Food and biology laboratories disperse, emulsify and break up small samples by hand at the bench.
We need a corded, handheld rotor-stator homogenizer for them, with a probe that comes off for cleaning.

1. Samples are 30 to 150 ml, in beakers and in flat-bottomed tubes 27 mm inside and 115 mm deep. The tip must reach the bottom and leave at least 6 mm of free liquid all round the immersed part. With the tool in it, the liquid stands 40 to 80 mm deep.
2. The rotor's rim must reach 15 m/s at the top setting. The lowest setting must be 2,000 rpm or less, with at least four marked speeds.
3. One hand holds the tool, and its thumb switches on, sets the speed and switches off with no more than 8 N.
4. The motor unit, without probe, cord and cord boot, stays within 65 mm across and 220 mm long. The whole tool weighs under 1 kg without its cord.
5. Supply is 220 V, 50 Hz. The tool is double insulated and has to pass IEC 61010-1.
6. Runs last up to two minutes, always wet, with an equal rest.
7. The probe comes off without tools and is sterilised whole in steam at 121 °C for 15 minutes. It also meets water and ethanol. No lubricant may reach the sample.
8. The motor unit is wiped with 70% ethanol.
9. The probe must bear 10 N sideways, 10 mm from its tip.
10. A jammed rotor must not damage or unscrew the probe. Wearing parts, and whatever gives way in a jam, are renewed with hand tools.
11. The motor unit's nose carries the male M19 x 2 rotary-tool thread, for fittings already in use.
12. We need 5,000 a year. The maker builds small electrical tools, with moulding, machining, sheet metal and assembly in house, and buys in castings, forgings, rubber, springs, circuit boards, motors and surface treatments.

# The design

### Rim speed from a narrow tube

Six millimetres of liquid on each side of a 27 mm vessel leaves 15 mm for the probe. I take a 13 mm stator tube, bored to 10 mm at its foot, with a 9.5 mm rotor. The radial gap is 0.25 mm. At 35,000 rpm the rim runs at π × 0.0095 × 35,000/60 = 17.4 m/s. A 10 mm tube with the same wall and gap leaves a 6.5 mm rotor and only 11.9 m/s.

An induction motor on 50 Hz turns at less than 3,000 rpm and would need a rotor about 95 mm across, or gears. A 120 W universal motor reaches the speed directly. Its torque there is at most 120/3,665 = 0.033 N·m, and I design for 0.04 N·m.

### Keeping a long rotor below its critical speed

The tip sits almost 200 mm ahead of the motor's front bearing. A 6 mm steel shaft overhung that far starts to whip near 6,300 rpm. The rotor therefore runs in two bushes of its own, inside the stator, with centres about 95 mm apart. A bare 5.98 mm shaft pinned there has its first critical speed near 76,000 rpm: (π/L)² × d/4 × √(E/ρ). The overhung tip lowers this to an estimated 60,000 rpm, still to be tested. A 3 mm shaft would come down to about 38,000 rpm before the tip is counted.

Ball bearings in the probe would put grease beside the sample. The bushes are PTFE and run without lubricant. The price is wear, because the shaft rubs at 11 m/s. A 4 mm cross hole just above the lower bush lets liquid in to cool it. A second hole, 94.5 mm from the tip, vents the tube.

Ten slots, 1.2 by 5.5 mm, let the sample out past the rotor's two prongs. The rotor stands 0.8 mm inside the tube's end.

### A link that gives way first

Motor and probe are never quite in line, so a loose link joins them. It has a 3.9 mm square at each end, in 4.2 mm sockets. It is acetal with a 3.5 mm neck, which yields at about π × 3.5³/16 × 40 MPa = 0.34 N·m, eight times the design torque.

Liquid drag on the stator acts to unscrew it. The hub is tightened to 1 N·m and should let go at about 0.6 N·m, so the link should break first. A steel neck of this size would carry more than the thread holds. The motor has to turn clockwise seen from the cord, so that drag tightens the rotor's tip and collar.

A nut on the spindle retains the link's flange. To renew the link, the user takes off probe and adapter, presses a sprung pin into the spindle's cross hole and puts a 12 mm spanner on the nut.

### Metal probe, insulated drive

Everything the sample can touch is 316L or PTFE. The hub screws by hand into a stainless adapter, and the adapter screws on to the M19 x 2 nose. The nose is glass-filled nylon and the link is acetal, so no metal joins spindle and probe. The motor is ordered with a double-insulated armature, and a silicone cup closes off the rear shaft end.

A cast aluminium body would need a second insulating shell. Two halves in flame-retardant glass-filled nylon with 2.2 mm walls insulate and carry the motor together. Notched ribs hold bearings, field and brush holders.

With 10 N near the tip, the nose's 15.2 mm neck sees 10 × 175 = 1,750 N·mm, or about 7 MPa. Even tripled for the notch at its shoulder, that is low for this nylon, which bears about 100 MPa when moist.

### One thumb control

A separate switch and speed wheel would need the hand to shift. Instead, one slider swings 15° each way across the body, about 16 mm at the thumb. A cam under it closes the mains switch before the first mark, moves a slide potentiometer and keeps the slot shut. A sprung ball clicks into a notch at off.

A diode giving half power offers one reduced speed and no slow start. A triac on the board, not drawn here, gives stepless control over five marks, and a second switch bridges it at the top one.

### Air in at the dry end

A fan on the armature draws air through five slots and a tail slot at the cord end, away from the sample. It blows out through two vents near the nose. A plate with a 27 mm hole leads the air into the fan's eye and stops it circling back.

### Making 5,000 a year

Housings, nose, covers, slider, cam, fan and caps are injection moulded. That asks for even walls, 0.6° draft on the ribs and a flat parting at the seam. Covers with hooks or windows need side cores. The silicone cup and drip disc are moulded as rubber.

Spindle, nut, lock pin, adapter and probe parts are turned from bar, then milled, broached or drilled where they are not round. Bearing seat and rotor shaft are ground. Hub and tube are welded and polished.

Motor, bearings, brushes, springs, circuit board, switches, potentiometer, rubber parts, cord and screws are bought.

### Order of assembly

Air guide, fan, spindle and bearings go on the armature. Armature, fan and spindle are balanced as one. Motor, nose piece, brush holders, board and cord are joined on the bench and laid in the back housing. Board and cord clamp are screwed down. The front housing, with cam and slider already snapped together, closes over them on six screws.

Brushes and caps follow, then nose cover, lock spring, button and bezel, then scale, trim and panel, then link, nut and adapter, with the drip disc already pressed on. In the probe, the bushes are pressed in, the shaft enters from the top with its collar on, and the tip is screwed on from below.

### Check against the brief

1. Vessels: met. Held central, the immersed tube leaves 7 mm all round. The 24 mm collars above it pass the 27 mm mouth. The lower hole is covered at 33 mm depth and the vent stays clear to 92 mm. To run, the tip must be lifted slightly, because a flat bottom closes the tube's open end.
2. Speed: 17.4 m/s at the motor's rated speed. There is no speed feedback, so speed falls under load. Rim speed in a sample and the lowest speed are to be tested. Five marked speeds: met.
3. Thumb control: one slider does it all. The push is estimated at 5.5 N, to be tested.
4. Size and mass: met, against 65 mm, 220 mm and 1 kg, at 57 mm over the brush caps and 62 mm over the drip disc, about 198 mm long with the adapter left on, and about 0.75 kg.
5. Supply: met, with a 220 V motor, and switches and potentiometer rated 250 V. Double insulation and IEC 61010-1: to be tested. Only 1.5 mm of air separates nut and adapter, so much rests on the armature's insulation.
6. Duty: motor heating and bush life are to be tested. The upper bush sits above the liquid and rubs dry; if it overheats, it needs a filled PTFE that suits samples.
7. Cleaning: the probe unscrews by hand in seven turns, and its materials bear 121 °C. The bushes' grip after repeated steam is to be tested. The tip's thread is a crevice in the sample, so the tip unscrews too. The probe holds no lubricant, but nothing seals it from the greased motor bearing above: to be tested.
8. Ethanol: several covers are ABS, which can craze under strain. To be tested.
9. Side load: met in the tube, which sees 10 × 98 = 980 N·mm at the hub, or 6 MPa, and under 20 MPa at the vent hole's edge; 316L yields near 170 MPa. It is also low in the nose's neck, at about 7 MPa. The nose's seat in the housing ribs is to be tested.
10. Jam: the link is sized to break first, to be tested. Link, brushes and bushes are renewed with hand tools. The motor's ball bearings are pressed on and need a press, so their spare is the whole balanced shaft with bearings and fan, at more cost. Spanner and screwdriver open the tool. With nose piece, brushes and bearing cup off, the shaft's 22.8 mm core draws forward through the field's 23.6 mm bore: met for them.
11. Nose thread: M19 x 2, as asked. It runs up to the shoulder, because a 19.9 mm register there would stop fittings threaded to the mouth 3 mm short. The register stands ahead of the thread, at 16.4 mm, below the core of 19 - 1.227 × 2 = 16.5 mm. With the rim in front of it the nose is 13.5 mm long; the fit of present fittings is to be tested.
12. Volume: 5,000 a year is 20 a day over 250 working days. The processes suit that, but machining and assembly times have to be worked out to show it.

Four limits remain. The whole probe may swing mildly near an estimated 5,700 rpm, which the speed range passes through; this is to be tested. The motor restarts if the mains return with the slider on: missed. A relay on the board must then keep it off until the slider has been back at off; its circuit, and room for it beside the triac and switches, have to be worked out. The brushes spark behind open vents, so the tool is not for flammable vapour. I take the brief's ethanol as a cleaner, which the buyer has yet to confirm; samples with ethanol would need a brushless motor with sealed switches, or a sealed housing. On the tool as drawn, a label must bar flammable samples and tell the user to keep the plug out until probe and housing are dry. Nothing seals the probe against pressure, so a wet probe must point down. Tipped up, it could drain into the live motor. A plastic rim round the nose's bore therefore stands 2.5 mm high under the coupling nut, and six 3 mm holes drain the adapter. Behind them a silicone drip disc, 62 mm across, reaches 2.5 mm past the brush caps on each side. All this is to be tested tip up.

The model that follows doesn't have the relay yet. The relay, the buyer's answer on ethanol and the open tests, above all those of the insulation and tip up, hold up its release.

design.py (build123d, millimetres) builds the pieces and their assembly, and ends with product, the parts list, where each made piece names the folder of its shop programs. Its other words: bodies: what moves as one, the first standing still; joins: how the copies of a body hold; joints: a tree, each at 0 in the pose drawn; after: joints that move first; holds_by: the pair that keeps a setting, or hand, or load; stops: copies that meet at the end of a range; followers: pushed along until they touch; springs: their two ends; cables: drawn only; order: each copy with the way it comes from, and how far; show: about six seconds of the product at work; stands: false if it is held, hung or bolted down; comes_out: pulls right out; along: threaded on before the wire is fixed; pushed: stays until it is moved on; yearly: how many are made in a year; spec: the ratings, loads, sizes and flows of such a product; harnesses: wires and cables with their ends, holds and runs, cut to length. Part 1 of 2:

FILE: design.py
"""Handheld rotor-stator homogenizer: a rotary-tool drive with a screw-on probe."""
import math
from functools import cache

from build123d import *


# The drive's frame: x runs along the spindle from the nose's face to the cord, z out of the control side.
LEAN = 36

# Housing
BODY = [(-4, 12.5, 12.5), (0.5, 14.5, 14.5), (9.5, 18, 17.5), (20, 21.5, 20.5), (31, 23.5, 22), (44, 24.5, 23),
        (62, 25.5, 23.5), (86, 26.5, 24), (98, 26.5, 24), (117, 24.5, 23), (125, 23, 22), (136, 21.5, 20),
        (141, 20, 18.5), (144.3, 16, 15), (146.5, 10, 9.5)]  # x, half width, half depth
WALL, COVER, DRAFT, GAP, TALL = 2.2, 1.6, 0.6, 0.05, 30
TAIL = BODY[-1][0]
NOSE_D, NOSE_PITCH, NOSE_L, NOSE_BORE, RING_T = 19, 2, 11, 11.4, 2  # rotary-tool nose thread M19 x 2
REGISTER_D, REGISTER_L, REGISTER_PLAY = 16.5, 3, 0.1  # centres the adapter, ahead of the thread and below its core
DAM_D, DAM_L = 13, 2.5  # a rim under the coupling nut, which keeps drips out of the nose's bore
NECK_D, BLOCK_W, BLOCK_R, BLOCK_END, NOSE_RIBS = 15.2, 16, 4.4, 15.5, (6.5, 10)  # the nose piece's seat in the housing
COVER_FRONT, COVER_SIDE, TONGUE_X, TONGUE_Y = 0.5, 21, 31, 16.5
BARB_X, BARB_L, BARB_Y, BARB_Z, BARB_H = 5.6, 2.2, 12.7, 10.1, 0.65  # the cover rides over them on its own taper
SIDE_BAND = [(36, 0), (103, 0), (102.5, 8.5), (36.5, 14)]  # x, z
PAD = [(21, 17.7, 16, 21.8, 11.5, 22.6), (43, 19.8, 17.5, 24.5, 12.5, 25.3)]  # x, the crest's y and z, the shoulder's y and z, y at the seam
PAD_SIDE, PAD_HOLLOW = [(22, 0), (42, 0), (41.5, 12), (37, 18), (23, 18)], [(25, 0), (39, 0), (38.5, 14), (25.5, 10)]  # x, z
PAD_RIBS, PAD_RIB_W, PAD_RIB_H = (24, 41.2), 2, 0.6
GRIPS, GRIP_R = [(104.5, 26.5, 1.8), (114, 25, 1.8), (122, 23.5, 1.8), (130, 22, 1.8)], 10  # x, y, radius
CROWN = [(42, 11.5), (90.5, 14)]  # outlines in plan give the +y half
VENT_X, VENT_L, VENT_W, VENT_DEEP = 39.5, 3.5, 22, 3.2
BARS, BAR_T, BAR_H, BAR_L = [(3, 19.3), (9, 17.3)], 0.75, 1.7, 4.4  # y, z of the air guide's vanes, which stand in the vent
SCOOP_X, SCOOP_W, SCOOP_Z, SCOOP_DEEP, SCOOP_SLOPE = 33.5, 24.4, 22.2, 0.9, 15  # where its bevelled sides meet the crown
INLET_X, INLET_PITCH, INLETS, INLET_W, INLET_L, TAIL_INLET_X = 109.5, 5.4, 5, 2.2, 20, 142.3
SLAT_Z, SLAT_STEP, SLAT_T, SHUT_OFF = 17.2, 0.6, 1.2, 3  # a slat behind each inlet hides the board
DUCT_Y, DUCT_W, DUCT_H = 11.3, 4.6, 13  # air and leads pass the rear bearing's rib
SCREWS = [(x, side * y) for x, y in ((25.5, 11.5), (83.5, 21), (138, 14.5)) for side in (1, -1)]
LIP_X, LIP_IN, LIP_T, LIP_H, LIP_PLAY = 33, 1.25, 0.9, 1.5, 0.12  # the halves overlap along the seam
BOSS_D, PILOT_D, CLEAR_D, HEAD_D, SEAT_Z, SPIGOT_D, SPIGOT_H = 6, 2.5, 3.4, 6.2, 3.5, 5, 1
SPIGOT_PLAY = [0.2] * 2 + [0.8] * 4  # the pair at the front bearing locates the halves

# Rear trim and panel
JOINT, SEAM = [(120.3, 0), (128.5, 18), (141.5, 19), (141.5, 27)], 0.2  # where trim and panel meet
TRIM, PANEL, PANEL_R = [(116.5, 0), (126, 27), (JOINT[-1][0] - SEAM, 27)], [*JOINT, (155, 27)], (9, 4)  # radii at the tip and the shoulders
PANEL_FIELD, FIELD_R, FURROW_W, RIM_W = [(123.7, 0), (130.7, 15), (155, 15)], (6, 2.5), 1.1, 1.3
CHEVRON = [(129.8, 0, 0.9), (131.6, 3.8, 0.8), (133.3, 7.5, 0.65), (135, 11, 0.5), (138, 11.8, 0.15)]  # x, y, depth of the V groove
EAR_X, EAR_Y, EAR_D, EAR_H = 143.2, 17.5, 4.2, 4.2
TRIM_T, PANEL_T, TRIM_Z, PEG_D, PEG_Z = 1.4, 2.1, 8.5, 2.2, 17
TRIM_PEGS, PANEL_PEGS = [(122.8, 9.5), (122.8, -9.5)], [(139, 6), (139, -6)]
TRIM_HOOKS, PANEL_HOOKS = [(124.6, 14.3, 11.5), (124.6, -14.3, 11.5)], [(129.5, 7, 13.5), (129.5, -7, 13.5), (138, 0, 12.5)]  # x, y, z of the catch
HOOK_W, HOOK_T, HOOK_BARB, CATCH_T = 3, 1.1, 0.8, 1.4

# Spindle lock
LOCK_X, LOCK_TRAVEL, PIN_D, PIN_Z, PIN_L = 10, 2.5, 3, 5.6, 12.4
BUTTON, BUTTON_R, BUTTON_Z, BUTTON_TOP, BUTTON_SLOPE = [(-1, 0), (0.8, 2.3)], 3, 12.4, 20, 18
FLANGE_T, FLANGE_W, WELL_W, GUIDE_Z = 1.2, 1, 1.4, NECK_D / 2
BEZEL = [(18.5, 0), (18.2, 4.4), (16.9, 7.6), (13.2, 8.8), (9.8, 8.2), (6.8, 6.5), (2.5, 2.8)]
RING_ARCH, RING_Z = [(3.4, 0), (2.9, 7), (1.4, 13.5)], 7  # the shield runs out into the ring in the cover's mouth
LEG_X, LEG_Y, LEG_W, LEG_T, LEG_BARB = 12.5, 8.2, 2.4, 1.25, 0.5  # the bezel's hooks, which a blade in its seam frees
LEG_ROOT = BUTTON_Z + FLANGE_T
SPRING_D, SPRING_WIRE, SPRING_COILS, SPRING_FREE, SPRING_Z, SPRING_L, POCKET_D = 4.6, 0.5, 5, 9.8, GUIDE_Z, 7.8, 5.2

# Speed slider: it follows the body's curve, from off at +y and then stepless over five marks
SLIDER_X, SLIDER_L, SLIDER_W, SLIDER_H, ARC_Z, SWING, MARKS = 108, 20, 8.5, 3, -7, 15, 6
DISH_R, DISH_Z, DISH_L, DISH_W, DISH_SLOPE, THUMB_D, THUMB_H = 28, 14.5, 33, 10, 22, 7, 0.5
TRACK_R, SLIDER_TOP, SLIDE_PLAY = DISH_R - WALL, ARC_Z + DISH_R + SLIDER_H, 0.15
STEM_X, STEM, STEM_Z = 110, (2, 4.5), 17.4
CLIP_Y, CLIP_Z, CLIP_TIP, SLIT_W, SLIT_Z = 1.8, 13.6, 12.4, 1.5, 18.8  # the stem's two prongs snap under the cam
SHUTTER, SHUTTER_T = [(104.3, 15.7), (114, 15.7), (115, 9), (120.2, 9)], 1.3  # closes the slot at every setting
SHUTTER_R, RAIL_L = TRACK_R - SLIDE_PLAY, 29
FORK, FORK_W = [(3.1, 9.3), (2.42, 10.5), (2.4, CLIP_Z)], 8  # y, z of the jaws round the potentiometer's lever
BALL_X, BALL_D, BALL_DROP, BALL_POCKET = 106.7, 2.5, 0.55, 2.7  # clicks into a notch at off
DETENT_D, DETENT_WIRE, DETENT_COILS, DETENT_FREE, DETENT_L = 2.4, 0.35, 7, 7, 5.3
BALL_Z = ARC_Z + TRACK_R - BALL_D / 2
DETENT_Z = BALL_Z - math.sqrt(BALL_D**2 - (DETENT_D - 2 * DETENT_WIRE)**2) / 2 - DETENT_L
SCALE, SCALE_DEEP, SCALE_PROUD, TICK_X = [(91.5, 14), (97.5, 12)], 0.7, 0.4, 95.5
GATE_ROOM = 1.2, 3.4  # in the pocket's wall, for the stub of the scale plate's gate

# Motor and bearings
FIELD_X, FIELD_L, FIELD_D, FIELD_FLAT, FIELD_BORE, COIL_D, COIL_END = 51, 26, 42, 36, 23.6, 34, 6
SHAFT_D, SHAFT_X, COMMUTATOR_D, FAN_SEAT, FAN_FLATS = 5, 22.5, 14, 7, 6.2
FRONT_X, FRONT_BEARING, REAR_X, REAR_BEARING = 17, (8, 16, 5), 101, (5, 9, 3)  # bore, outside, width
CUP_SEAT, CUP_T, RIB_T, REAR_RIB_T, PINCH = 12, 1.2, 2.6, 3, 0.05
FAN_X, FAN_D, FAN_L, FAN_BLADES, BAFFLE_X, BAFFLE_D, BAFFLE_T, BAFFLE_FLAT = 33.5, 35, 8.5, 11, 42.5, 27, 1.2, 40.6
BRUSH_X, BRUSH, BRUSH_L, BRUSH_Y, BRUSH_CAP_T = 94.5, 4, 11, 25.3, 0.6
HOLDER_D, HOLDER_PITCH, HOLDER_Y, HOLDER_L, HOLDER_THREAD = 10, 1, 8.7, 16, 6
HOLDER_FLATS, HOLDER_RIB_Y, HOLDER_RIB_T = 7, 15.5, 3
WRAP_D, WRAP_Z, WRAP_W = 7.6, 1, 2  # the lead is wrapped in this groove, then soldered
CAP_D, CAP_Y, CAP_L = 13, 19.5, 9

# Board and cord
BOARD, BOARD_Z, BOARD_T = [(106, 21.2), (133, 17.2)], -7, 1.6
BOARD_SCREWS, BOARD_HOLE = [(130, 13.8), (130, -13.8)], 2.5
POT_X, POT, POT_TRAVEL, LEVER, LEVER_H = 111, (9, 25, 6.5), 10, (1.4, 4), 11.5
SWITCH_X, SWITCH_Y, SWITCH = 119, -1, (6.4, 19.8, 10.2)
PLUNGER_Y, PLUNGER_D, PLUNGER_R, PLUNGER_H, PLUNGER_IN, PLUNGER_PRESS, PLUNGER_TRAVEL = -3.5, 2, 0.9, 5, 4, 1.55, 2.6
PLUNGER_Z = BOARD_Z + SWITCH[2] + PLUNGER_H - PLUNGER_PRESS
CAM_R = math.hypot(PLUNGER_D / 2 - PLUNGER_R - PLUNGER_Y, PLUNGER_Z - PLUNGER_R - ARC_Z) + PLUNGER_R
BYPASS_X, BYPASS_Y = 115.7, -15.9  # the second switch lies lengthwise, and bridges the triac at the top mark
FOOT_X = BYPASS_X + PLUNGER_Y - SWITCH_Y
CAM_T, DWELL, RAMP, RAMP_L = 2.2, 21.5, 24, 3
CORD_PADS, CORD_HOLE, LEAD_PADS, JACKET_X = [(125, 6), (125, -6)], 1.6, [(123.2, 11.4), (120, 16.8)], 131.5
CORD_D, CLAMP_X, CLAMP_Y, CLAMP_T, CLAMP_BITE = 5.6, 137.5, 6.5, 5.5, 0.8
BOOT_NECK, BOOT_D, BOOT_TIP, BOOT_L, BEAD_D = 10.5, 13, 8.5, 45.5, 10.5

# Spindle and coupling. Turned outlines are (diameter, z), with z = 0 at the probe's end.
SPINDLE_X, SPINDLE_D, LOCK_HOLE = -24, 10, 3.6
NUT_THREAD, NUT_PITCH, NUT_CORE, THREAD_Z, THREAD_END = 10, 0.75, 9.25, 3.5, 10
SPINDLE_L, SEAT, SEAT_D, SEAT_L = FAN_X - SPINDLE_X, FRONT_X - SPINDLE_X, 8.005, 5.5
ARMATURE_FIT, ARMATURE_DEEP, ARMATURE_DRILL, ARMATURE_MOUTH = 4.985, 11.5, 4.8, 5.4
SPINDLE = [(NUT_CORE - 0.5, 0), (NUT_CORE - 0.1, 0.2), (NUT_CORE - 0.1, THREAD_Z), (SPINDLE_D, THREAD_Z + 0.5), (SPINDLE_D, SEAT), (SEAT_D, SEAT),
           (SEAT_D, SEAT + SEAT_L), (7.8, SEAT + SEAT_L + 0.5), (7.8, SPINDLE_L - 0.3), (7.2, SPINDLE_L)]
SPINDLE_GROOVES = [(8.9, THREAD_END, 1.5), (7.6, SEAT, 1)]  # diameter, z, width
TAN30, POINT = math.tan(math.radians(30)), math.tan(math.radians(31))  # lead-in, drill's point
SOCKET, SOCKET_DRILL, SOCKET_L, CHIP_ROOM = 4.2, 4.3, 6.5, 1.5  # the square in spindle and drive collar
LINK_X, LINK_L, LINK_SQUARE, LINK_HEAD, LINK_POINT, LINK_NECK = -49, 31, 3.9, 9.5, 1.4, 3.5
LINK_FLANGE, LINK_FLANGE_T, LINK_FLOAT = 7.2, 1.2, 0.3
LINK_FLANGE_Z = SPINDLE_X - LINK_X - LINK_FLOAT - LINK_FLANGE_T
NUT_D, NUT_L, NUT_FRONT, NUT_HOLE, NUT_RECESS, NUT_FLATS, NUT_FLATS_L = 14, 12.5, 1.5, 6, 7.7, 12, 4
NUT_FLOOR = NUT_FRONT + LINK_FLANGE_T + LINK_FLOAT
NUT_X, NUT_TAP_Z = SPINDLE_X - NUT_FLOOR, NUT_FLOOR + 2 * NUT_PITCH
NUT = [(NUT_D - 3, 0), (NUT_D, 1.5), (NUT_D, NUT_L - 0.4), (NUT_D - 0.8, NUT_L)]

# Probe: the rotor stays in its stator, in two bushes, and plugs on to the drive link
COLLAR_D, ADAPTER_L, ADAPTER_BORE, HUB_L, TUBE_D, TUBE_OUT = 24, 50, 17, 23, 13, 108
HUB_THREAD, HUB_PITCH, HUB_THREAD_L, HUB_SPIGOT, HUB_BORE, TUBE_IN, TUBE_BORE, BORE = 18, 1, 7, 12, 12, 12, 9, 10
LAND_Z, ADAPTER_TAP_Z = ADAPTER_L - NOSE_L - 0.5, ADAPTER_L - NOSE_L + REGISTER_L  # the land takes the nose's register
DRAINS, DRAIN_D, DRAIN_Z = 6, 3, LAND_Z - 1.7
DISC_D, DISC_T, DISC_SEAT, DISC_Z = 62, 2, 23, LAND_Z + 1  # sheds the drained water past the brush caps
ADAPTER = [(COLLAR_D - 0.6, 0), (COLLAR_D, 0.3), (COLLAR_D, DISC_Z), (DISC_SEAT, DISC_Z), (DISC_SEAT, ADAPTER_L - 0.3), (DISC_SEAT - 0.6, ADAPTER_L)]
ADAPTER_MOUTH = [(NOSE_D, ADAPTER_L - 0.5), (NOSE_D + 1, ADAPTER_L)]
HUB = [(18, 0), (COLLAR_D, 3.5), (COLLAR_D, HUB_L - 0.3), (COLLAR_D - 0.6, HUB_L), (HUB_THREAD, HUB_L),
       (HUB_THREAD, HUB_L + HUB_THREAD_L - 0.5), (ADAPTER_BORE - 0.05, HUB_L + HUB_THREAD_L),
       (ADAPTER_BORE - 0.05, HUB_L + HUB_SPIGOT - 0.5), (16, HUB_L + HUB_SPIGOT)]
HUB_GROOVES, HUB_MOUTH = [(16.6, HUB_L, 2)], [(HUB_BORE, HUB_L + HUB_SPIGOT - 0.5), (HUB_BORE + 1, HUB_L + HUB_SPIGOT)]
HUB_X = -ADAPTER_L - HUB_L
TIP_X, TUBE_L = HUB_X - TUBE_OUT, TUBE_OUT + TUBE_IN
SLOTS, SLOT_W, SLOT_L, SLOT_Z, PORT_D, PORTS_Z, PORT_TURN = 10, 1.2, 5.5, 4.75, 4, (30.5, 94.5), 130
ROTOR_D, ROTOR_L, ROTOR_BACK, PRONG_L, PRONG_GAP, STUD_D, STUD_PITCH, STUD_L = 9.5, 16.5, 0.8, 8, 4.5, 4, 0.7, 6.5
ROD_D, ROD_SEAT, ROD_SEAT_L, RELIEF_W, END_FLOAT = 5.98, 6, 2, 1.2, 0.5
BUSH_SEAT, BUSH_D, BUSH_BORE, BUSH_L, TOP_BUSH_L, THRUST_D, THRUST_T = 9.8, 9.86, 6.1, 9, 6.5, 11.6, 1.5
DRIVE_D, DRIVE_L = 9, 19
BUSH_Z, STUD_IN, DRIVE_X = ROTOR_BACK + ROTOR_L + END_FLOAT, ROD_SEAT_L + STUD_L, TIP_X + TUBE_L + THRUST_T
TUBE_FOOT = [(BORE + 0.4, 0), (BORE, 0.4), (BORE, BUSH_Z - 0.6), (BUSH_SEAT, BUSH_Z), (BUSH_SEAT, BUSH_Z + BUSH_L), (TUBE_BORE, BUSH_Z + BUSH_L)]
TUBE_HEAD = [(BUSH_SEAT + 0.4, TUBE_L), (BUSH_SEAT, TUBE_L - 0.6), (BUSH_SEAT, TUBE_L - TOP_BUSH_L), (TUBE_BORE, TUBE_L - TOP_BUSH_L - 1)]
ROD_X = TIP_X + ROTOR_BACK + ROTOR_L - STUD_IN
ROD_L = DRIVE_X + STUD_IN - ROD_X
TOMMY_D, TOMMY_Z = 2, TIP_X + PORTS_Z[1] - ROD_X  # a pin through the upper port holds the shaft while the tip is undone
ROD_END = [(3, 0), (STUD_D, 0.5), (STUD_D, STUD_L), (ROD_D - 0.5, STUD_L), (ROD_D, STUD_L + 0.5)]
ROD_GROOVES = [(3, STUD_L - RELIEF_W, RELIEF_W), (3, ROD_L - STUD_L, RELIEF_W)]
ROTOR = [(ROTOR_D - 0.4, 0), (ROTOR_D, 0.2), (ROTOR_D, ROTOR_L - 0.3), (ROTOR_D - 0.6, ROTOR_L)]
DRIVE = [(DRIVE_D - 0.6, 0), (DRIVE_D, 0.3), (DRIVE_D, DRIVE_L - 0.5), (DRIVE_D - 1, DRIVE_L)]
BUSH = [(BUSH_D - 0.4, 0), (BUSH_D, 0.5), (BUSH_D, BUSH_L - 0.5), (BUSH_D - 0.4, BUSH_L)]
TOP_BUSH = [*BUSH[:2], (BUSH_D, TOP_BUSH_L), (THRUST_D, TOP_BUSH_L), (THRUST_D, TOP_BUSH_L + THRUST_T)]
BUSH_MOUTH, TOP_BUSH_MOUTH = 8, 6.6  # they lead the shaft in
HOLDER = [(HOLDER_D, 0), (HOLDER_D, HOLDER_L - 0.6), (HOLDER_D - 1.2, HOLDER_L)]
PIN = [(PIN_D - 0.8, 0), (PIN_D, 0.4), (PIN_D, PIN_L)]
PIN_GROOVES = [(2.2, PIN_L - 1.8, 1)]

UP = (Align.CENTER, Align.CENTER, Align.MIN)


def stations(inset):
    """Evenly spaced rows of the body, set in from its outside."""
    line = Edge.make_spline([Vector(row) for row in BODY])
    for k in range(33):
        (x, w, h), (along, out, _) = line @ (k / 32), line % (k / 32)
        slope = math.atan2(out, along)
        yield x + inset * math.sin(slope), w - inset * math.cos(slope), h - inset * math.cos(slope)


@cache
def skin(inset):
    """Half of the flowing body, set in from its outside."""
    sections = []
    for x, w, h in stations(inset):
        full = 0.25 + 0.25 * (1 - math.cos(math.pi * min(max(x, 0) / 40, 1)))  # round at the nose, fuller behind
        poles = [(w, 0), (w - 0.02 * h, 0.8 * h), (full * w, 1.2 * h)]
        arc = Edge.make_bezier(*[(x - 0.015 * z, y, z) for y, z in poles + [(-y, z) for y, z in poles[::-1]]])
        sections.append(Wire([arc, Edge.make_line(arc @ 1, arc @ 0)]))
    return Solid.make_loft(sections)


def plan(half, corners=(), grow=0):
    """An outline that is symmetric about the spindle, with its first corners rounded, and grown all round."""
    with BuildSketch() as outline:
        Polygon(*(half + [(x, -y) for x, y in half[::-1] if y])[::-1], align=None)
        for corner, radius in zip(half, corners):
            fillet(outline.vertices().filter_by(lambda v: math.dist((v.X, abs(v.Y)), corner) < 0.01), radius)
        if grow:
            offset(amount=grow)
    return outline.face()


def bow(half, back=None):
    """A smooth symmetric outline through points, closed by a straight edge, or by a step to x = back."""
    curve = Edge.make_spline([Vector(x, y) for x, y in half[:0:-1] + [(x, -y) for x, y in half]])
    x, y = half[-1]
    corners = [(x, -y), (x, y)] if back is None else [(x, -y), (back, -y), (back, y), (x, y)]
    return Face(Wire([curve, *Wire.make_polygon(corners, close=False).edges()]))


def prism(outline, z=0, top=TALL, taper=0):
    face = outline.face().moved(Pos(0, 0, z))
    return Solid.extrude_taper(face, (0, 0, top - z), taper) if taper else Solid.extrude(face, (0, 0, top - z))


def block(x, y, length, width, z=0, top=TALL, taper=0):
    return prism(Face.make_rect(length, width).moved(Pos(x, y)), z, top, taper)


def post(x, y, d, z=0, top=TALL, taper=0):
    """A round boss, peg or hole that is d across at z."""
    plane, lean = Plane.XY.shift_origin((x, y, 0)).offset(z), (top - z) * math.tan(math.radians(taper))
    return Solid.make_cone(d / 2, d / 2 - lean, top - z, plane) if taper else Solid.make_cylinder(d / 2, top - z, plane)


def rod(d, x0, x1):
    return Solid.make_cylinder(d / 2, x1 - x0, Plane.YZ.offset(x0))


def across(points, width=2 * TALL, y=0):
    """A side view (x, z), drawn across the body."""
    return Solid.extrude(Face(Wire.make_polygon([(x, y - width / 2, z) for x, z in points])), (0, width, 0))


def along(points, x, length):
    """An end view (y, z), drawn along the body to both sides of x."""
    return Solid.extrude(Face(Wire.make_polygon([(x - length / 2, y, z) for y, z in points])), (length, 0, 0))


def mirrored(half):
    return half + [(-y, z) for y, z in half[::-1] if y]


def arc(radius):
    """All that lies within a radius of the axis about which the slider swings."""
    return rod(2 * radius, SLIDER_X - TALL, SLIDER_X + TALL).rotate(Axis.X, -90).moved(Pos(0, 0, ARC_Z))


def swung(y, radius, angle):
    """Where a point of the slider lies (y, z) when that is swung toward +y."""
    sin, cos = math.sin(math.radians(angle)), math.cos(math.radians(angle))
    return y * cos + radius * sin, ARC_Z + radius * cos - y * sin


def grip(x, y, radius, side):
    """A rounded rib on the flank, which fades into the body."""
    return Solid.revolve(Face(Wire.make_circle(radius, Plane((x, side * y, 0)))), 70, Axis((x, side * (y - GRIP_R), 0), (side, 0, 0)))


def pads(side_view, grow=0):
    """The bevelled block on each flank beside the nose, grown outward."""
    sections = []
    for x, crest, top, shoulder, low, seam in PAD:
        outline = Wire.make_polygon([(x, y + grow, z and z + 0.6 * grow) for y, z in ((crest - 0.5, 0), (seam, 0), (shoulder, low), (crest, top))])
        sections.append(Face(outline).fillet_2d(1, outline.vertices().sort_by(Axis.Z)[2:]).outer_wire())
    pad = (Solid.make_loft(sections, ruled=True) & across(side_view)).solid()
    return [pad, pad.mirror(Plane.XZ)]


def nose_zone(grow=0):
    """Where the nose cover lies over the housing."""
    side, tongue = COVER_SIDE + grow, TONGUE_Y + grow
    return prism(plan([(-20, TALL), (side, TALL), (side, tongue + 0.5), (TONGUE_X + grow, tongue)]), taper=-DRAFT)


@cache
def hull(inset):
    """The body, stepped down under the nose cover and cut off at the nose's shoulder."""
    nose = block(0, 0, 2 * (TONGUE_X + inset / 2), 80, taper=-DRAFT) if inset else nose_zone()
    return skin(inset) - (nose - skin(0.8 * inset + COVER)) - block(RING_T + inset - 20, 0, 40, 80)


def dish(grow):
    with BuildSketch() as floor:
        with Locations((SLIDER_X, 0)):
            SlotOverall(DISH_L + grow, DISH_W + grow, rotation=90)
    return prism(floor, DISH_Z - grow, taper=-DISH_SLOPE) - arc(DISH_R - grow)


def scoop():
    """A bevelled ramp that leads down into the vent."""
    with BuildPart() as ramp:
        with BuildSketch(Plane.XY.offset(SCOOP_Z - 4.5)):
            with Locations((SCOOP_X + 4.5, 0)):
                RectangleRounded(8, SCOOP_W - 9, 0.5, align=(Align.MIN, Align.CENTER))
        extrude(amount=7, taper=-45)
        split(bisect_by=Plane.YZ.offset(VENT_X - 1), keep=Keep.BOTTOM)
        add(skin(SCOOP_DEEP).rotate(Axis((SCOOP_X, 0, SCOOP_Z), (0, 1, 0)), SCOOP_SLOPE), mode=Mode.SUBTRACT)
    return ramp.part


def lip(grow, z, top):
    """A band along the seam, broken at the brush caps and the cord boot."""
    with BuildPart() as band:
        with BuildSketch(Plane.XY.offset(z)):
            for inset, mode in ((LIP_IN - grow, Mode.ADD), (LIP_IN + LIP_T + 2 * grow, Mode.SUBTRACT)):
                with BuildLine():
                    left, right = (Spline([(x, side * w) for x, w, _ in stations(inset)], mode=Mode.PRIVATE) for side in (1, -1))
                    add([left, right])
                    Line(left @ 0, right @ 0)
                    Line(left @ 1, right @ 1)
                make_face(mode=mode)
        extrude(amount=top - z, dir=(0, 0, 1))
        add([block(0, 0, 2 * (LIP_X - grow), 80, -5), block(BRUSH_X, 0, CAP_D + 0.8 - 12 * grow, 80, -5),
             block(TAIL, 0, 10, BOOT_NECK + 0.4 - 12 * grow, -5)], mode=Mode.SUBTRACT)
    return band.part


def webs():
    """They tie the middle bosses to the wall."""
    return [block(x, math.copysign(abs(y) + BOSS_D / 2, y), 3.5, 3, taper=-DRAFT) for x, y in SCREWS[2:4]]


def inlets():
    return [block(INLET_X + k * INLET_PITCH, 0, INLET_W, INLET_L, SLAT_Z - k * SLAT_STEP, taper=-SHUT_OFF) for k in range(INLETS)]


def well(grow, z, taper=-DRAFT):
    """The lock button's rounded triangle, grown, where it stands in the nose."""
    return prism(plan(BUTTON, grow=BUTTON_R + grow), z, taper=taper).moved(Pos(LOCK_X, 0))


def field_outline(grow, x0, x1):
    return rod(FIELD_D + 2 * grow, x0, x1) & block((x0 + x1) / 2, 0, 99, 99, -FIELD_FLAT / 2 - grow, FIELD_FLAT / 2 + grow)


def baffle_outline(grow):
    """The air guide's rim; its flats key it in the housing's groove."""
    return rod(FIELD_D + 2 * grow, BAFFLE_X - grow, BAFFLE_X + BAFFLE_T + grow) & block(BAFFLE_X, 0, 99, 99, -BAFFLE_FLAT / 2 - grow, BAFFLE_FLAT / 2 + grow)


def nose_block(x0, x1):
    """The rounded square that takes the adapter's torque into the housing."""
    with BuildPart() as square:
        with BuildSketch(Plane.YZ.offset(x0)) as section:
            Polygon(*[(y * (BLOCK_W / 2 - 0.15 * abs(z)), z * NECK_D / 2) for y, z in ((1, 0), (1, 1), (-1, 1), (-1, 0), (-1, -1), (1, -1))], align=None)
            fillet(section.vertices().filter_by(lambda v: abs(v.Y) > 1), BLOCK_R)
        extrude(amount=x1 - x0)
    return square.part


def cross_hole(d):
    """Through both flanks, in line with the brushes."""
    return Solid.make_cylinder(d / 2, 4 * TALL, Plane((BRUSH_X, -2 * TALL, 0), z_dir=(0, 1, 0)))


@cache
def shell():
    """What both housing halves share, with its open side on z = 0."""
    front_end, field_end = FRONT_X + FRONT_BEARING[2], FIELD_X + FIELD_L
    with BuildPart() as ribs:
        add([block(x, 0, RIB_T, 60, taper=-DRAFT) for x in (FRONT_X, front_end, FIELD_X, field_end)])
        add([block(BLOCK_END, 0, RIB_T, 60, taper=-DRAFT), *[block(x, 0, 1.6, 60, taper=-DRAFT) for x in NOSE_RIBS]])
        add(block(BAFFLE_X + BAFFLE_T / 2, 0, BAFFLE_T + 2.4, 60, taper=-DRAFT) - block(BAFFLE_X, 0, 10, VENT_W + 2, taper=DRAFT))
        add(block(REAR_X + REAR_RIB_T / 2, 0, REAR_RIB_T - 0.2, 2 * HOLDER_RIB_Y + HOLDER_RIB_T - 0.3, taper=-DRAFT))
        add([block(BRUSH_X + 1, y, 14, HOLDER_RIB_T - 0.3, taper=-DRAFT) for y in (HOLDER_RIB_Y, -HOLDER_RIB_Y)])
        add(hull(WALL / 2), mode=Mode.INTERSECT)
        add([nose_block(0, BLOCK_END), rod(FRONT_BEARING[1] - 2.5, 0, FAN_X), rod(FRONT_BEARING[1] - PINCH, FRONT_X, front_end), baffle_outline(0.1),
             rod(FIELD_D - 3, FAN_X, field_end + 3), field_outline(-PINCH / 2, FIELD_X, field_end), rod(CUP_SEAT, BRUSH_X, POT_X),
             block(BRUSH_X, 0, HOLDER_FLATS + 0.1, 60, 0, HOLDER_D / 2, DRAFT)], mode=Mode.SUBTRACT)
        add([block(REAR_X + REAR_RIB_T / 2, y, REAR_RIB_T + 2, DUCT_W, 0, DUCT_H, DRAFT) for y in (DUCT_Y, -DUCT_Y)], mode=Mode.SUBTRACT)
    with BuildPart() as half:
        add(hull(0))
        add(skin(-0.35) & across(SIDE_BAND))
        add(pads(PAD_SIDE))
        for x in PAD_RIBS:
            add(pads([(x + dx, z) for dx, z in mirrored([(PAD_RIB_W / 2, 0), (PAD_RIB_W / 2 - 0.4, PAD[0][4])])], PAD_RIB_H))
        add([grip(*rib, side) for rib in GRIPS for side in (1, -1)])
        add(skin(-0.35) & prism(plan(CROWN)))
        add(block(BARB_X, BARB_Y - 2, BARB_L, 4, BARB_Z - 3, BARB_Z) & skin(COVER - BARB_H))
        add(hull(WALL), mode=Mode.SUBTRACT)
        add(pads(PAD_HOLLOW, -WALL - 0.7), mode=Mode.SUBTRACT)
        add(ribs.part)
        ceiling = half.faces().sort_by_distance((BRUSH_X, 0, FIELD_D / 2))[0]
        fillet(ceiling.inner_wires().edges(), WALL / 2)  # where the tall rear ribs meet the wall
        add((block(SCOOP_X + 1.5, 0, 7, VENT_W - 0.6, 15, taper=-DRAFT) & skin(WALL - 0.3)) - skin(VENT_DEEP))  # backs the scoop
        add([scoop(), block(VENT_X, 0, VENT_L, VENT_W, 15, taper=-DRAFT)], mode=Mode.SUBTRACT)
        add([rod(NECK_D, 0, RING_T + 3), rod(BOOT_NECK, TAIL - 5, TAIL + 1)], mode=Mode.SUBTRACT)
        add(cross_hole(CAP_D + 0.4) - block(BRUSH_X, 0, 20, 2 * CAP_Y, -10), mode=Mode.SUBTRACT)
    return half.part


def make_front_housing():
    rail_x, apex = SHUTTER[-1][0] + SLIDE_PLAY, BALL_Z - ARC_Z + BALL_DROP + BALL_D / math.sqrt(2)
    window = HOOK_T + HOOK_BARB + 0.2
    with BuildPart() as rail:  # guides the shutter's rear edge and backs it against the switch
        add(block(rail_x, 0, 2.4, RAIL_L, taper=-DRAFT))
        add([arc(SHUTTER_R - SHUTTER_T), arc(TRACK_R) & block(rail_x - 5, 0, 10, 60)], mode=Mode.SUBTRACT)
    with BuildPart() as inside:
        add([*[post(x, y, BOSS_D, taper=-DRAFT) for x, y in SCREWS], *webs()])
        add([well(WELL_W + 1.4, GUIDE_Z), block(LEG_X, 0, LEG_W + 2, 2 * LEG_Y + 3.2, GUIDE_Z, taper=-DRAFT)])
        add([dish(WALL), rail.part])
        add([block(x - CATCH_T / 2 - 0.1, y, CATCH_T, HOOK_W + 1, z, taper=-DRAFT) for x, y, z in TRIM_HOOKS + PANEL_HOOKS])
        add(hull(WALL / 2), mode=Mode.INTERSECT)
        add([post(x, y, SPIGOT_D, -SPIGOT_H, 0) for x, y in SCREWS])
    with BuildPart() as housing:
        add(shell())
        add([inside.part, lip(0, -LIP_H, 0.3)])
        add([post(x, y, PILOT_D, -SPIGOT_H, 11, DRAFT) for x, y in SCREWS], mode=Mode.SUBTRACT)
        add([well(WELL_W, BUTTON_Z - LOCK_TRAVEL), post(LOCK_X, 0, POCKET_D)], mode=Mode.SUBTRACT)
        add([block(LEG_X, side * (LEG_Y - 1.4), LEG_W + 0.3, 2.9, GUIDE_Z - 1, taper=-DRAFT) for side in (1, -1)], mode=Mode.SUBTRACT)
        add(block(LEG_X, 0, LEG_W + 0.7, 2 * (LEG_Y + LEG_BARB), LEG_ROOT - 0.1, taper=-DRAFT), mode=Mode.SUBTRACT)
        add([dish(0), along(mirrored([swung(STEM[1] / 2, r, SWING) for r in (TRACK_R - 2, DISH_R + 4)]), STEM_X, STEM[0] + 0.5)], mode=Mode.SUBTRACT)
        add(along([swung(y, apex - abs(y), SWING) for y in (-2, 0, 2)], BALL_X, BALL_POCKET), mode=Mode.SUBTRACT)  # the notch at off
        add(prism(plan(SCALE, grow=0.1)) + block(SCALE[0][0], 0, *GATE_ROOM) - skin(SCALE_DEEP), mode=Mode.SUBTRACT)
        add([post(x, y, PEG_D + 0.1, 15) for x, y in TRIM_PEGS + PANEL_PEGS], mode=Mode.SUBTRACT)
        add([block(x - 0.12 + window / 2, y, window, HOOK_W + 0.6, z - 1, taper=DRAFT) for x, y, z in TRIM_HOOKS + PANEL_HOOKS], mode=Mode.SUBTRACT)
    return housing.part


def make_back_housing():
    deck = BOARD_T - BOARD_Z
    with BuildPart() as inside:
        add([*[post(x, y, HEAD_D + 2.6, taper=-DRAFT) for x, y in SCREWS], *webs()])
        add([post(CLAMP_X, y, BOSS_D, taper=-DRAFT) for y in (CLAMP_Y, -CLAMP_Y)])
        add(block(CLAMP_X, 0, RIB_T, 44, taper=-DRAFT))
        add([post(x, y, 4.6, deck, taper=-DRAFT) for x, y in BOARD_SCREWS])
        add(block(BOARD[0][0] - 1, 0, 4.4, 1.6, deck, taper=-DRAFT))
        add([block(INLET_X + k * INLET_PITCH, 0, INLET_W - 0.1, INLET_L + 3.6, SLAT_Z - k * SLAT_STEP - SLAT_T, taper=-DRAFT) for k in range(INLETS)])
        add(hull(WALL / 2), mode=Mode.INTERSECT)
        add([post(CLAMP_X, y, PILOT_D, 0, 16.5, DRAFT) for y in (CLAMP_Y, -CLAMP_Y)], mode=Mode.SUBTRACT)
        add([post(x, y, 1.75, deck, deck + 6) for x, y in BOARD_SCREWS], mode=Mode.SUBTRACT)
        add(rod(CORD_D - CLAMP_BITE, CLAMP_X - 5, CLAMP_X + 5), mode=Mode.SUBTRACT)
    with BuildPart() as housing:
        add(shell())
        add(inside.part)
        for (x, y), play in zip(SCREWS, SPIGOT_PLAY):
            add([post(x, y, HEAD_D, SEAT_Z, taper=-DRAFT), post(x, y, CLEAR_D), post(x, y, SPIGOT_D + play, 0, SPIGOT_H + 0.1)], mode=Mode.SUBTRACT)
        for x, y in SCREWS[2:4]:  # the middle spigots' seats open into the lip's groove
            add(block(x, math.copysign(abs(y) + 2, y), 4.4, 3.2, 0, SPIGOT_H + 0.1), mode=Mode.SUBTRACT)
        add([*inlets(), block(TAIL_INLET_X, 0, INLET_W, INLET_L - 4, 7, taper=-DRAFT), lip(LIP_PLAY, -1, LIP_H + 0.2)], mode=Mode.SUBTRACT)
    return housing.part


def bezel_outline(grow):
    wider = 1 + grow / LEG_Y
    shield = bow([(LOCK_X + (x - LOCK_X) * wider, y * wider) for x, y in BEZEL])
    return prism(shield) + prism(bow([(x + grow, y and y + grow) for x, y in RING_ARCH], -4), RING_Z - grow)


def barb_window():
    x0, x1 = BARB_X - BARB_L / 2 - 0.3, BARB_X + BARB_L / 2 + 0.1
    return across([(x0, BARB_Z - 3.2), (x1, BARB_Z - 3.2), (x1, BARB_Z + 0.8), (x0, BARB_Z + 0.8)], 2 * TALL, TALL)


def make_nose_cover():
    with BuildPart() as half:
        add((skin(0) - skin(COVER - GAP)) & nose_zone(-0.1))
        split(bisect_by=Plane.YZ.offset(COVER_FRONT))
        add(barb_window(), mode=Mode.SUBTRACT)
    with BuildPart() as cover:
        add([half.part, half.part.rotate(Axis.X, 180)])
        add(bezel_outline(0.1), mode=Mode.SUBTRACT)
    return cover.part


def make_nose_piece():  # the light ring in the cover's mouth
    with BuildPart() as nose:
        add([rod(NOSE_D, REGISTER_L - NOSE_L, 0), rod(REGISTER_D - REGISTER_PLAY, -NOSE_L, 0), rod(DAM_D, -NOSE_L - DAM_L, 0)])
        add([rod(NECK_D, 0, BLOCK_END), nose_block(RING_T + WALL, BLOCK_END)])
        add(turned([(24.7, 0), (25.6, RING_T - 0.9), (25.6, RING_T)]), rotation=(0, 90, 0))
        add([post(0, 0, NOSE_BORE, -NOSE_L - DAM_L, BLOCK_END, DRAFT).rotate(Axis.Y, 90), post(LOCK_X, 0, PIN_D + 0.2)], mode=Mode.SUBTRACT)
    return nose.part


def bezel_leg(side):
    hook = [(0, GUIDE_Z), (LEG_BARB, GUIDE_Z), (LEG_BARB, GUIDE_Z - 0.4), (-0.1, GUIDE_Z - 1.8), (0.1 - LEG_T, GUIDE_Z - 1.8), (-LEG_T, LEG_ROOT),
            (-3, LEG_ROOT), (-3, TALL), (LEG_BARB - 0.1, TALL), (LEG_BARB - 0.1, LEG_ROOT), (-0.1, LEG_ROOT)]
    return along([(side * (LEG_Y + y), z) for y, z in hook], LEG_X, LEG_W + 1) & block(LEG_X, 0, LEG_W - 0.2, 60, GUIDE_Z - 2, taper=-DRAFT)


def make_bezel():
    with BuildPart() as bezel:
        add((skin(-0.3) - skin(COVER - GAP)) & bezel_outline(0))
        split(bisect_by=Plane.YZ.offset(2 * GAP))
        add(well(WELL_W - 0.1, BUTTON_Z + FLANGE_T) & skin(0.6))
        add([bezel_leg(side) & skin(0.6) for side in (1, -1)])
        add(well(0.25, BUTTON_Z + FLANGE_T), mode=Mode.SUBTRACT)
    return bezel.part


def make_lock_button():
    with BuildPart() as button:
        add(prism(plan(BUTTON, grow=BUTTON_R), taper=DRAFT))
        split(bisect_by=Plane.XY.offset(BUTTON_TOP - BUTTON_Z).rotated((0, -BUTTON_SLOPE, 0)), keep=Keep.BOTTOM)
        fillet(button.faces().sort_by(Axis.Z)[-1].edges(), 1)
        add(prism(plan(BUTTON, grow=BUTTON_R + FLANGE_W), 0, FLANGE_T))
        add([post(0, 0, POCKET_D, 0, SPRING_Z + SPRING_L - BUTTON_Z), Pos(0, 0, PIN_Z - BUTTON_Z) * make_lock_pin()], mode=Mode.SUBTRACT)
    return button.part


def make_lock_pin():
    return turned(PIN, grooves=PIN_GROOVES)


def make_lock_spring():
    return turned([(SPRING_D, 0), (SPRING_D, SPRING_L)], [(SPRING_D - 2 * SPRING_WIRE, z) for z in (0, SPRING_L)])


def make_speed_slider():
    side = STEM[1] / 2
    prong = [(side, SLIDER_TOP - 2), (side, STEM_Z), (CLIP_Y, STEM_Z - 0.4), (CLIP_Y, CLIP_Z), (side, CLIP_Z), (side, CLIP_Z - 0.2),
             (CLIP_Y - 0.2, CLIP_TIP), (SLIT_W / 2 + 0.15, CLIP_TIP), (SLIT_W / 2, SLIT_Z)]
    with BuildPart() as slider:
        with BuildSketch(Plane.XY.offset(ARC_Z + DISH_R - 2)):
            with Locations((SLIDER_X, 0)):
                SlotOverall(SLIDER_L, SLIDER_W, rotation=90)
        extrude(amount=SLIDER_H + 3, taper=3)
        add(arc(DISH_R + SLIDER_H), mode=Mode.INTERSECT)
        fillet(slider.faces().sort_by(Axis.Z)[-1].edges(), 1)
        add(arc(DISH_R), mode=Mode.SUBTRACT)
        add(post(SLIDER_X, 0, THUMB_D, SLIDER_TOP - 1, SLIDER_TOP + THUMB_H, 5))
        with Locations((SLIDER_X, 0, SLIDER_TOP + 8)):
            Sphere(8, rotation=(90, 0, 0), mode=Mode.SUBTRACT)  # hollow in the thumb boss
        add(along(mirrored(prong), STEM_X, STEM[0]))
    return slider.part


def make_switch_cam():  # shutter, fork, a lobe that holds the switch shut from the first mark on, and a foot for the bypass
    (y, z), slope = swung(0, CAM_R, -DWELL), math.radians(RAMP - SWING)
    toe = (y - RAMP_L * math.cos(slope), z + RAMP_L * math.sin(slope))
    sole = [swung(BYPASS_Y + dy, PLUNGER_Z - ARC_Z, SWING) for dy in (-2.4, 1.1)]
    with BuildPart() as lobe:
        add(along([(0, ARC_Z), (y, z), toe, (toe[0] - 0.3, TALL), (2, TALL)], SWITCH_X, CAM_T + 1))
        add(block(SWITCH_X, 0, CAM_T - 0.2, 60, taper=-DRAFT), mode=Mode.INTERSECT)
        add(arc(CAM_R), mode=Mode.SUBTRACT)
    with BuildPart() as cam:
        add([lobe.part, block(POT_X - 0.6, 0, 5, FORK_W, FORK[0][1], taper=-DRAFT), post(BALL_X, 0, BALL_POCKET + 1.8, FORK[0][1], taper=-DRAFT)])
        add(along([*sole, (sole[1][0] + 0.3, TALL), (sole[0][0] - 0.3, TALL)], FOOT_X, 5) & block(FOOT_X - 0.2, 0, CAM_T - 0.6, 60, taper=-DRAFT))
        add(arc(SHUTTER_R - SHUTTER_T / 2), mode=Mode.INTERSECT)
        add(prism(plan(SHUTTER)) & (arc(SHUTTER_R) - arc(SHUTTER_R - SHUTTER_T)))
        add([along(mirrored(FORK), STEM_X + 2, STEM[0] + 4.2), block(STEM_X, 0, STEM[0] + 0.2, STEM[1] + 0.1, STEM_Z - 0.6, taper=-DRAFT),
             block(STEM_X, 0, STEM[0] + 0.05, 2 * CLIP_Y + 0.1, CLIP_Z - 0.5, taper=-DRAFT),
             post(BALL_X, 0, BALL_POCKET - 0.1, DETENT_Z, taper=-DRAFT)], mode=Mode.SUBTRACT)
    return cam.part


def make_detent_spring():
    return turned(bored(DETENT_D, DETENT_L), bored(DETENT_D - 2 * DETENT_WIRE, DETENT_L))


def make_scale_plate():
    with BuildPart() as plate:
        add((skin(-SCALE_PROUD) - skin(SCALE_DEEP - GAP)) & prism(plan(SCALE)))
        for k in range(MARKS):
            y, _ = swung(0, DISH_R + SLIDER_H, SWING * (2 * k / (MARKS - 1) - 1))
            add(block(TICK_X, y, 2.2, 0.8) - skin(0.3 - SCALE_PROUD), mode=Mode.SUBTRACT)
    return plate.part


def hook(x, y, z):
    """A snap leg that hangs through the housing's wall; its barb points forward, under a catch."""
    side = [(0, 0), (-HOOK_BARB, 0), (-HOOK_BARB, -0.4), (0.1, -1.8), (HOOK_T - 0.15, -1.8), (HOOK_T + 0.1, 12), (0, 12)]
    return across([(x + dx, z + dz) for dx, dz in side], HOOK_W + 1, y) & block(x, y, 6, HOOK_W - 0.2, z - 2, taper=-DRAFT)


def make_rear_trim():
    with BuildPart() as trim:
        add(skin(-TRIM_T) & prism(plan(TRIM, PANEL_R[:1]) - plan(PANEL, PANEL_R, SEAM + 0.01), TRIM_Z))
        add(skin(-GAP), mode=Mode.SUBTRACT)
        add([post(x, y, PEG_D, PEG_Z + 1.5) & skin(-TRIM_T / 2) for x, y in TRIM_PEGS])
        add([hook(*place) & skin(-TRIM_T / 2) for place in TRIM_HOOKS])
    return trim.part


def chevron():
    """A fine V groove in the panel's crown, which tapers out toward both ends."""
    sections = []
    for x, y, deep in CHEVRON[:0:-1] + [(x, -y, deep) for x, y, deep in CHEVRON]:
        root = skin(-PANEL_T).find_intersection_points(Axis((x, y, TALL), (0, 0, -1)))[0][0] - (0, 0, deep)
        flank = Vector(1.6, 0).rotate(Axis.Z, -5 * y)
        sections.append(Wire.make_polygon([root, root + flank + (0, 0, 2.4), root - flank + (0, 0, 2.4)]))
    return Solid.make_loft(sections, ruled=True)


def make_rear_panel():
    with BuildPart() as ear:
        add(post(EAR_X, EAR_Y, EAR_D, TRIM_Z, TRIM_Z + EAR_H, 12))
        fillet(ear.edges().sort_by(Axis.Z)[-1], 1.2)
    with BuildPart() as panel:
        add(skin(-TRIM_T) & prism(plan(PANEL, PANEL_R), TRIM_Z))
        add(skin(-PANEL_T) & prism(plan(PANEL_FIELD, FIELD_R), TRIM_Z))
        add(skin(0.2 - PANEL_T) & prism(plan(PANEL_FIELD, FIELD_R, FURROW_W + RIM_W) - plan(PANEL_FIELD, FIELD_R, FURROW_W), TRIM_Z))
        add([ear.part, ear.part.mirror(Plane.XZ)])  # the rim round the field ends in them
        add([chevron(), skin(-GAP)], mode=Mode.SUBTRACT)
        add([post(x, y, PEG_D, PEG_Z) & skin(-TRIM_T / 2) for x, y in PANEL_PEGS])
        add([hook(*place) & skin(-TRIM_T / 2) for place in PANEL_HOOKS])
    return panel.part


def make_cord_clamp():
    with BuildPart() as clamp:
        with BuildSketch():
            SlotCenterToCenter(2 * CLAMP_Y, 6.6, rotation=90)
        extrude(amount=CLAMP_T, taper=1)
        with Locations((0, CLAMP_Y), (0, -CLAMP_Y)):
            Cylinder(CLEAR_D / 2, CLAMP_T, align=UP, mode=Mode.SUBTRACT)
        add(rod(CORD_D - CLAMP_BITE, -5, 5), mode=Mode.SUBTRACT)
    return clamp.part


def make_cord_boot():
    neck, bead = -WALL - 0.3, BOOT_L - 4.5
    with BuildPart() as boot:
        with BuildSketch(Plane.XZ):
            with BuildLine():
                Polyline((BOOT_TIP / 2, bead), (BOOT_D / 2, 0), (BOOT_NECK / 2, 0), (BOOT_NECK / 2, neck), (BOOT_D / 2 + 0.5, neck),
                         (BOOT_D / 2 + 0.5, neck - 2.2), (CORD_D / 2 + 0.5, neck - 2.2), (CORD_D / 2 + 0.05, BOOT_L), (BOOT_TIP / 2 - 0.5, BOOT_L))
                ThreePointArc((BOOT_TIP / 2 - 0.5, BOOT_L), (BEAD_D / 2, bead + 2), (BOOT_TIP / 2, bead))
            make_face()
        revolve(axis=Axis.Z)
    return boot.part


def turned(outside, inside=None, grooves=()):
    """A round piece about z from its outlines, less its grooves."""
    inside = inside or [(0, outside[0][1]), (0, outside[-1][1])]
    with BuildPart() as piece:
        with BuildSketch(Plane.XZ):
            Polygon(*[(d / 2, z) for d, z in outside + inside[::-1]], align=None)
            for d, z, width in grooves:
                with Locations((d / 2, z)):
                    Rectangle(TALL, width, align=Align.MIN, mode=Mode.SUBTRACT)
        revolve(axis=Axis.Z)
    return piece.part


def bored(d, length):
    return [(d, 0), (d, length)]


def led_in(d, mouth, z):
    """The end of a bore that opens at z in a 60 degree cone."""
    return [(d, z - (mouth - d) / 2 / TAN30), (mouth, z)]


def fan_seat(grow):
    """The armature shaft's two flats, along z."""
    return post(0, 0, FAN_SEAT + grow, 0, FAN_L) & block(0, 0, FAN_FLATS + grow, TALL)


def make_fan():  # its sleeve holds the front bearing against the spindle's shoulder
    sleeve = FRONT_X + FRONT_BEARING[2] - FAN_X
    with BuildPart() as fan:
        Cylinder(FAN_D / 2, 1.5, align=UP)
        add(post(0, 0, 10.4, 0, FAN_L, 1))
        with PolarLocations(FAN_D / 2 - 4.7, FAN_BLADES):
            add(block(0, 0, 9, 1.3, 1.5, FAN_L - 0.6, 1))
        add(post(0, 0, 10.4, sleeve, 0, -DRAFT))
        add([post(0, 0, 8.3, sleeve, 0, DRAFT), fan_seat(-PINCH)], mode=Mode.SUBTRACT)
    return fan.part


def make_air_guide():  # leads the air into the fan's eye
    with BuildPart() as guide:
        add(baffle_outline(0) - rod(BAFFLE_D, FAN_X, FIELD_X))
        with BuildSketch(Plane.ZY.offset(-BAFFLE_X)):
            with Locations(*[(side * z, y) for y, z in mirrored(BARS) for side in (1, -1)]):
                Rectangle(BAR_H, BAR_T)
        extrude(amount=BAR_L, taper=0.5)
    return guide.part


def make_bearing_cup():  # closed, to insulate the shaft from the board
    _, d, width = REAR_BEARING
    seat, bore, floor = CUP_SEAT + 0.4, d - 0.4, width + 0.4
    return turned([(15, -CUP_T), (15, 0), (seat, 0), (seat, floor + 1)],
                  [(bore, -CUP_T), (bore, width), (7.5, width), (7.5, floor), (0, floor), (0, floor + 1)])


def make_brush_holder():
    with BuildPart() as holder:
        add(turned(HOLDER, grooves=[(WRAP_D, WRAP_Z, WRAP_W)]))
        Box(BRUSH + 0.1, BRUSH + 0.1, HOLDER_L, align=UP, mode=Mode.SUBTRACT)
        with Locations(*[(0, side * (HOLDER_FLATS / 2 + 1), HOLDER_RIB_Y - HOLDER_Y) for side in (1, -1)]):
            Box(HOLDER_D, 2, HOLDER_RIB_T, mode=Mode.SUBTRACT)
    return holder.part

def make_brush_cap():
    with BuildPart() as cap:
        add(post(0, 0, CAP_D, 0, CAP_L, DRAFT))
        fillet(cap.edges().sort_by(Axis.Z)[-1], 0.6)
        Cylinder(HOLDER_D / 2, BRUSH_Y - CAP_Y, align=UP, mode=Mode.SUBTRACT)
        add(block(0, 0, 1.4, 9, CAP_L - 1.5), mode=Mode.SUBTRACT)  # screwdriver slot
    return cap.part


def make_spindle():
    front, rear = SOCKET_L + CHIP_ROOM, SPINDLE_L - ARMATURE_DEEP
    with BuildPart() as spindle:
        add(turned(SPINDLE, [*bored(SOCKET_DRILL, front), (0, front + SOCKET_DRILL / 2 * POINT), (0, rear - 0.5 - ARMATURE_DRILL / 2 * POINT),
                             (ARMATURE_DRILL, rear - 0.5), (ARMATURE_DRILL, rear), (ARMATURE_FIT, rear),
                             *led_in(ARMATURE_FIT, ARMATURE_MOUTH, SPINDLE_L)], SPINDLE_GROOVES))
        Box(SOCKET, SOCKET, SOCKET_L, align=UP, mode=Mode.SUBTRACT)
        with Locations((0, 0, LOCK_X - SPINDLE_X)):
            Cylinder(LOCK_HOLE / 2, SPINDLE_D + 2, rotation=(0, 90, 0), mode=Mode.SUBTRACT)
    return spindle.part


def make_drive_link():  # it tilts in both sockets, and its neck shears if the rotor jams
    with BuildPart() as link:
        add([block(0, 0, LINK_SQUARE, LINK_SQUARE, *span) for span in ((0, LINK_HEAD), (LINK_FLANGE_Z, LINK_L))], rotation=(0, 0, 45))
        add([post(0, 0, LINK_NECK, LINK_HEAD, LINK_FLANGE_Z), post(0, 0, LINK_FLANGE, LINK_FLANGE_Z, LINK_FLANGE_Z + LINK_FLANGE_T)])
        chamfer(link.edges().group_by(Axis.Z)[0], LINK_POINT)
        chamfer(link.edges().group_by(Axis.Z)[-1], 0.5)
    return link.part


def make_coupling_nut():  # it seats on the spindle's end and leaves the link's flange free
    with BuildPart() as nut:
        add(turned(NUT, [*bored(NUT_HOLE, NUT_FRONT), (NUT_RECESS, NUT_FRONT), (NUT_RECESS, NUT_FLOOR), (NUT_CORE, NUT_FLOOR),
                         (NUT_CORE, NUT_TAP_Z), (NUT_THREAD, NUT_TAP_Z), (NUT_THREAD, NUT_L)]))
        with Locations(*[(0, side * (NUT_FLATS / 2 + 1)) for side in (1, -1)]):
            Box(NUT_D, 2, NUT_FLATS_L, align=UP, mode=Mode.SUBTRACT)
    return nut.part


def make_adapter():
    hub, relief = HUB_THREAD_L + 0.5, ADAPTER_TAP_Z - 1
    with BuildPart() as adapter:
        add(turned(ADAPTER, [(HUB_THREAD, 0), (HUB_THREAD, hub), (ADAPTER_BORE, hub), (ADAPTER_BORE, LAND_Z), (REGISTER_D, LAND_Z),
                             (REGISTER_D, relief), (NOSE_D, relief), *ADAPTER_MOUTH]))
        add([post(0, 0, DRAIN_D, 7, 14).rotate(Axis.Y, 90).rotate(Axis.Z, 360 * k / DRAINS).moved(Pos(0, 0, DRAIN_Z)) for k in range(DRAINS)],
            mode=Mode.SUBTRACT)
    return adapter.part


def make_drip_disc():  # stretched on to the adapter, against its step
    return turned(bored(DISC_D, DISC_T), bored(DISC_SEAT - 0.4, DISC_T))


def make_stator_hub():
    return turned(HUB, [(TUBE_D + 0.03, 0), (TUBE_D + 0.03, TUBE_IN), (HUB_BORE, TUBE_IN), *HUB_MOUTH], HUB_GROOVES)


def make_stator_tube():
    with BuildPart() as tube:
        add(turned([(TUBE_D - 0.6, 0), (TUBE_D, 0.3), (TUBE_D, TUBE_L - 0.3), (TUBE_D - 0.6, TUBE_L)], TUBE_FOOT + TUBE_HEAD[::-1]))
        with BuildSketch(*[Plane.YZ.rotated((0, 0, 360 * k / SLOTS)) for k in range(SLOTS)]):
            with Locations((0, SLOT_Z)):
                SlotOverall(SLOT_L, SLOT_W, rotation=90)
        extrude(amount=TUBE_D, mode=Mode.SUBTRACT)
        with Locations(*[(0, 0, z) for z in PORTS_Z]):
            Cylinder(PORT_D / 2, TUBE_D + 2, rotation=(0, 90, 0), mode=Mode.SUBTRACT)
    return tube.part
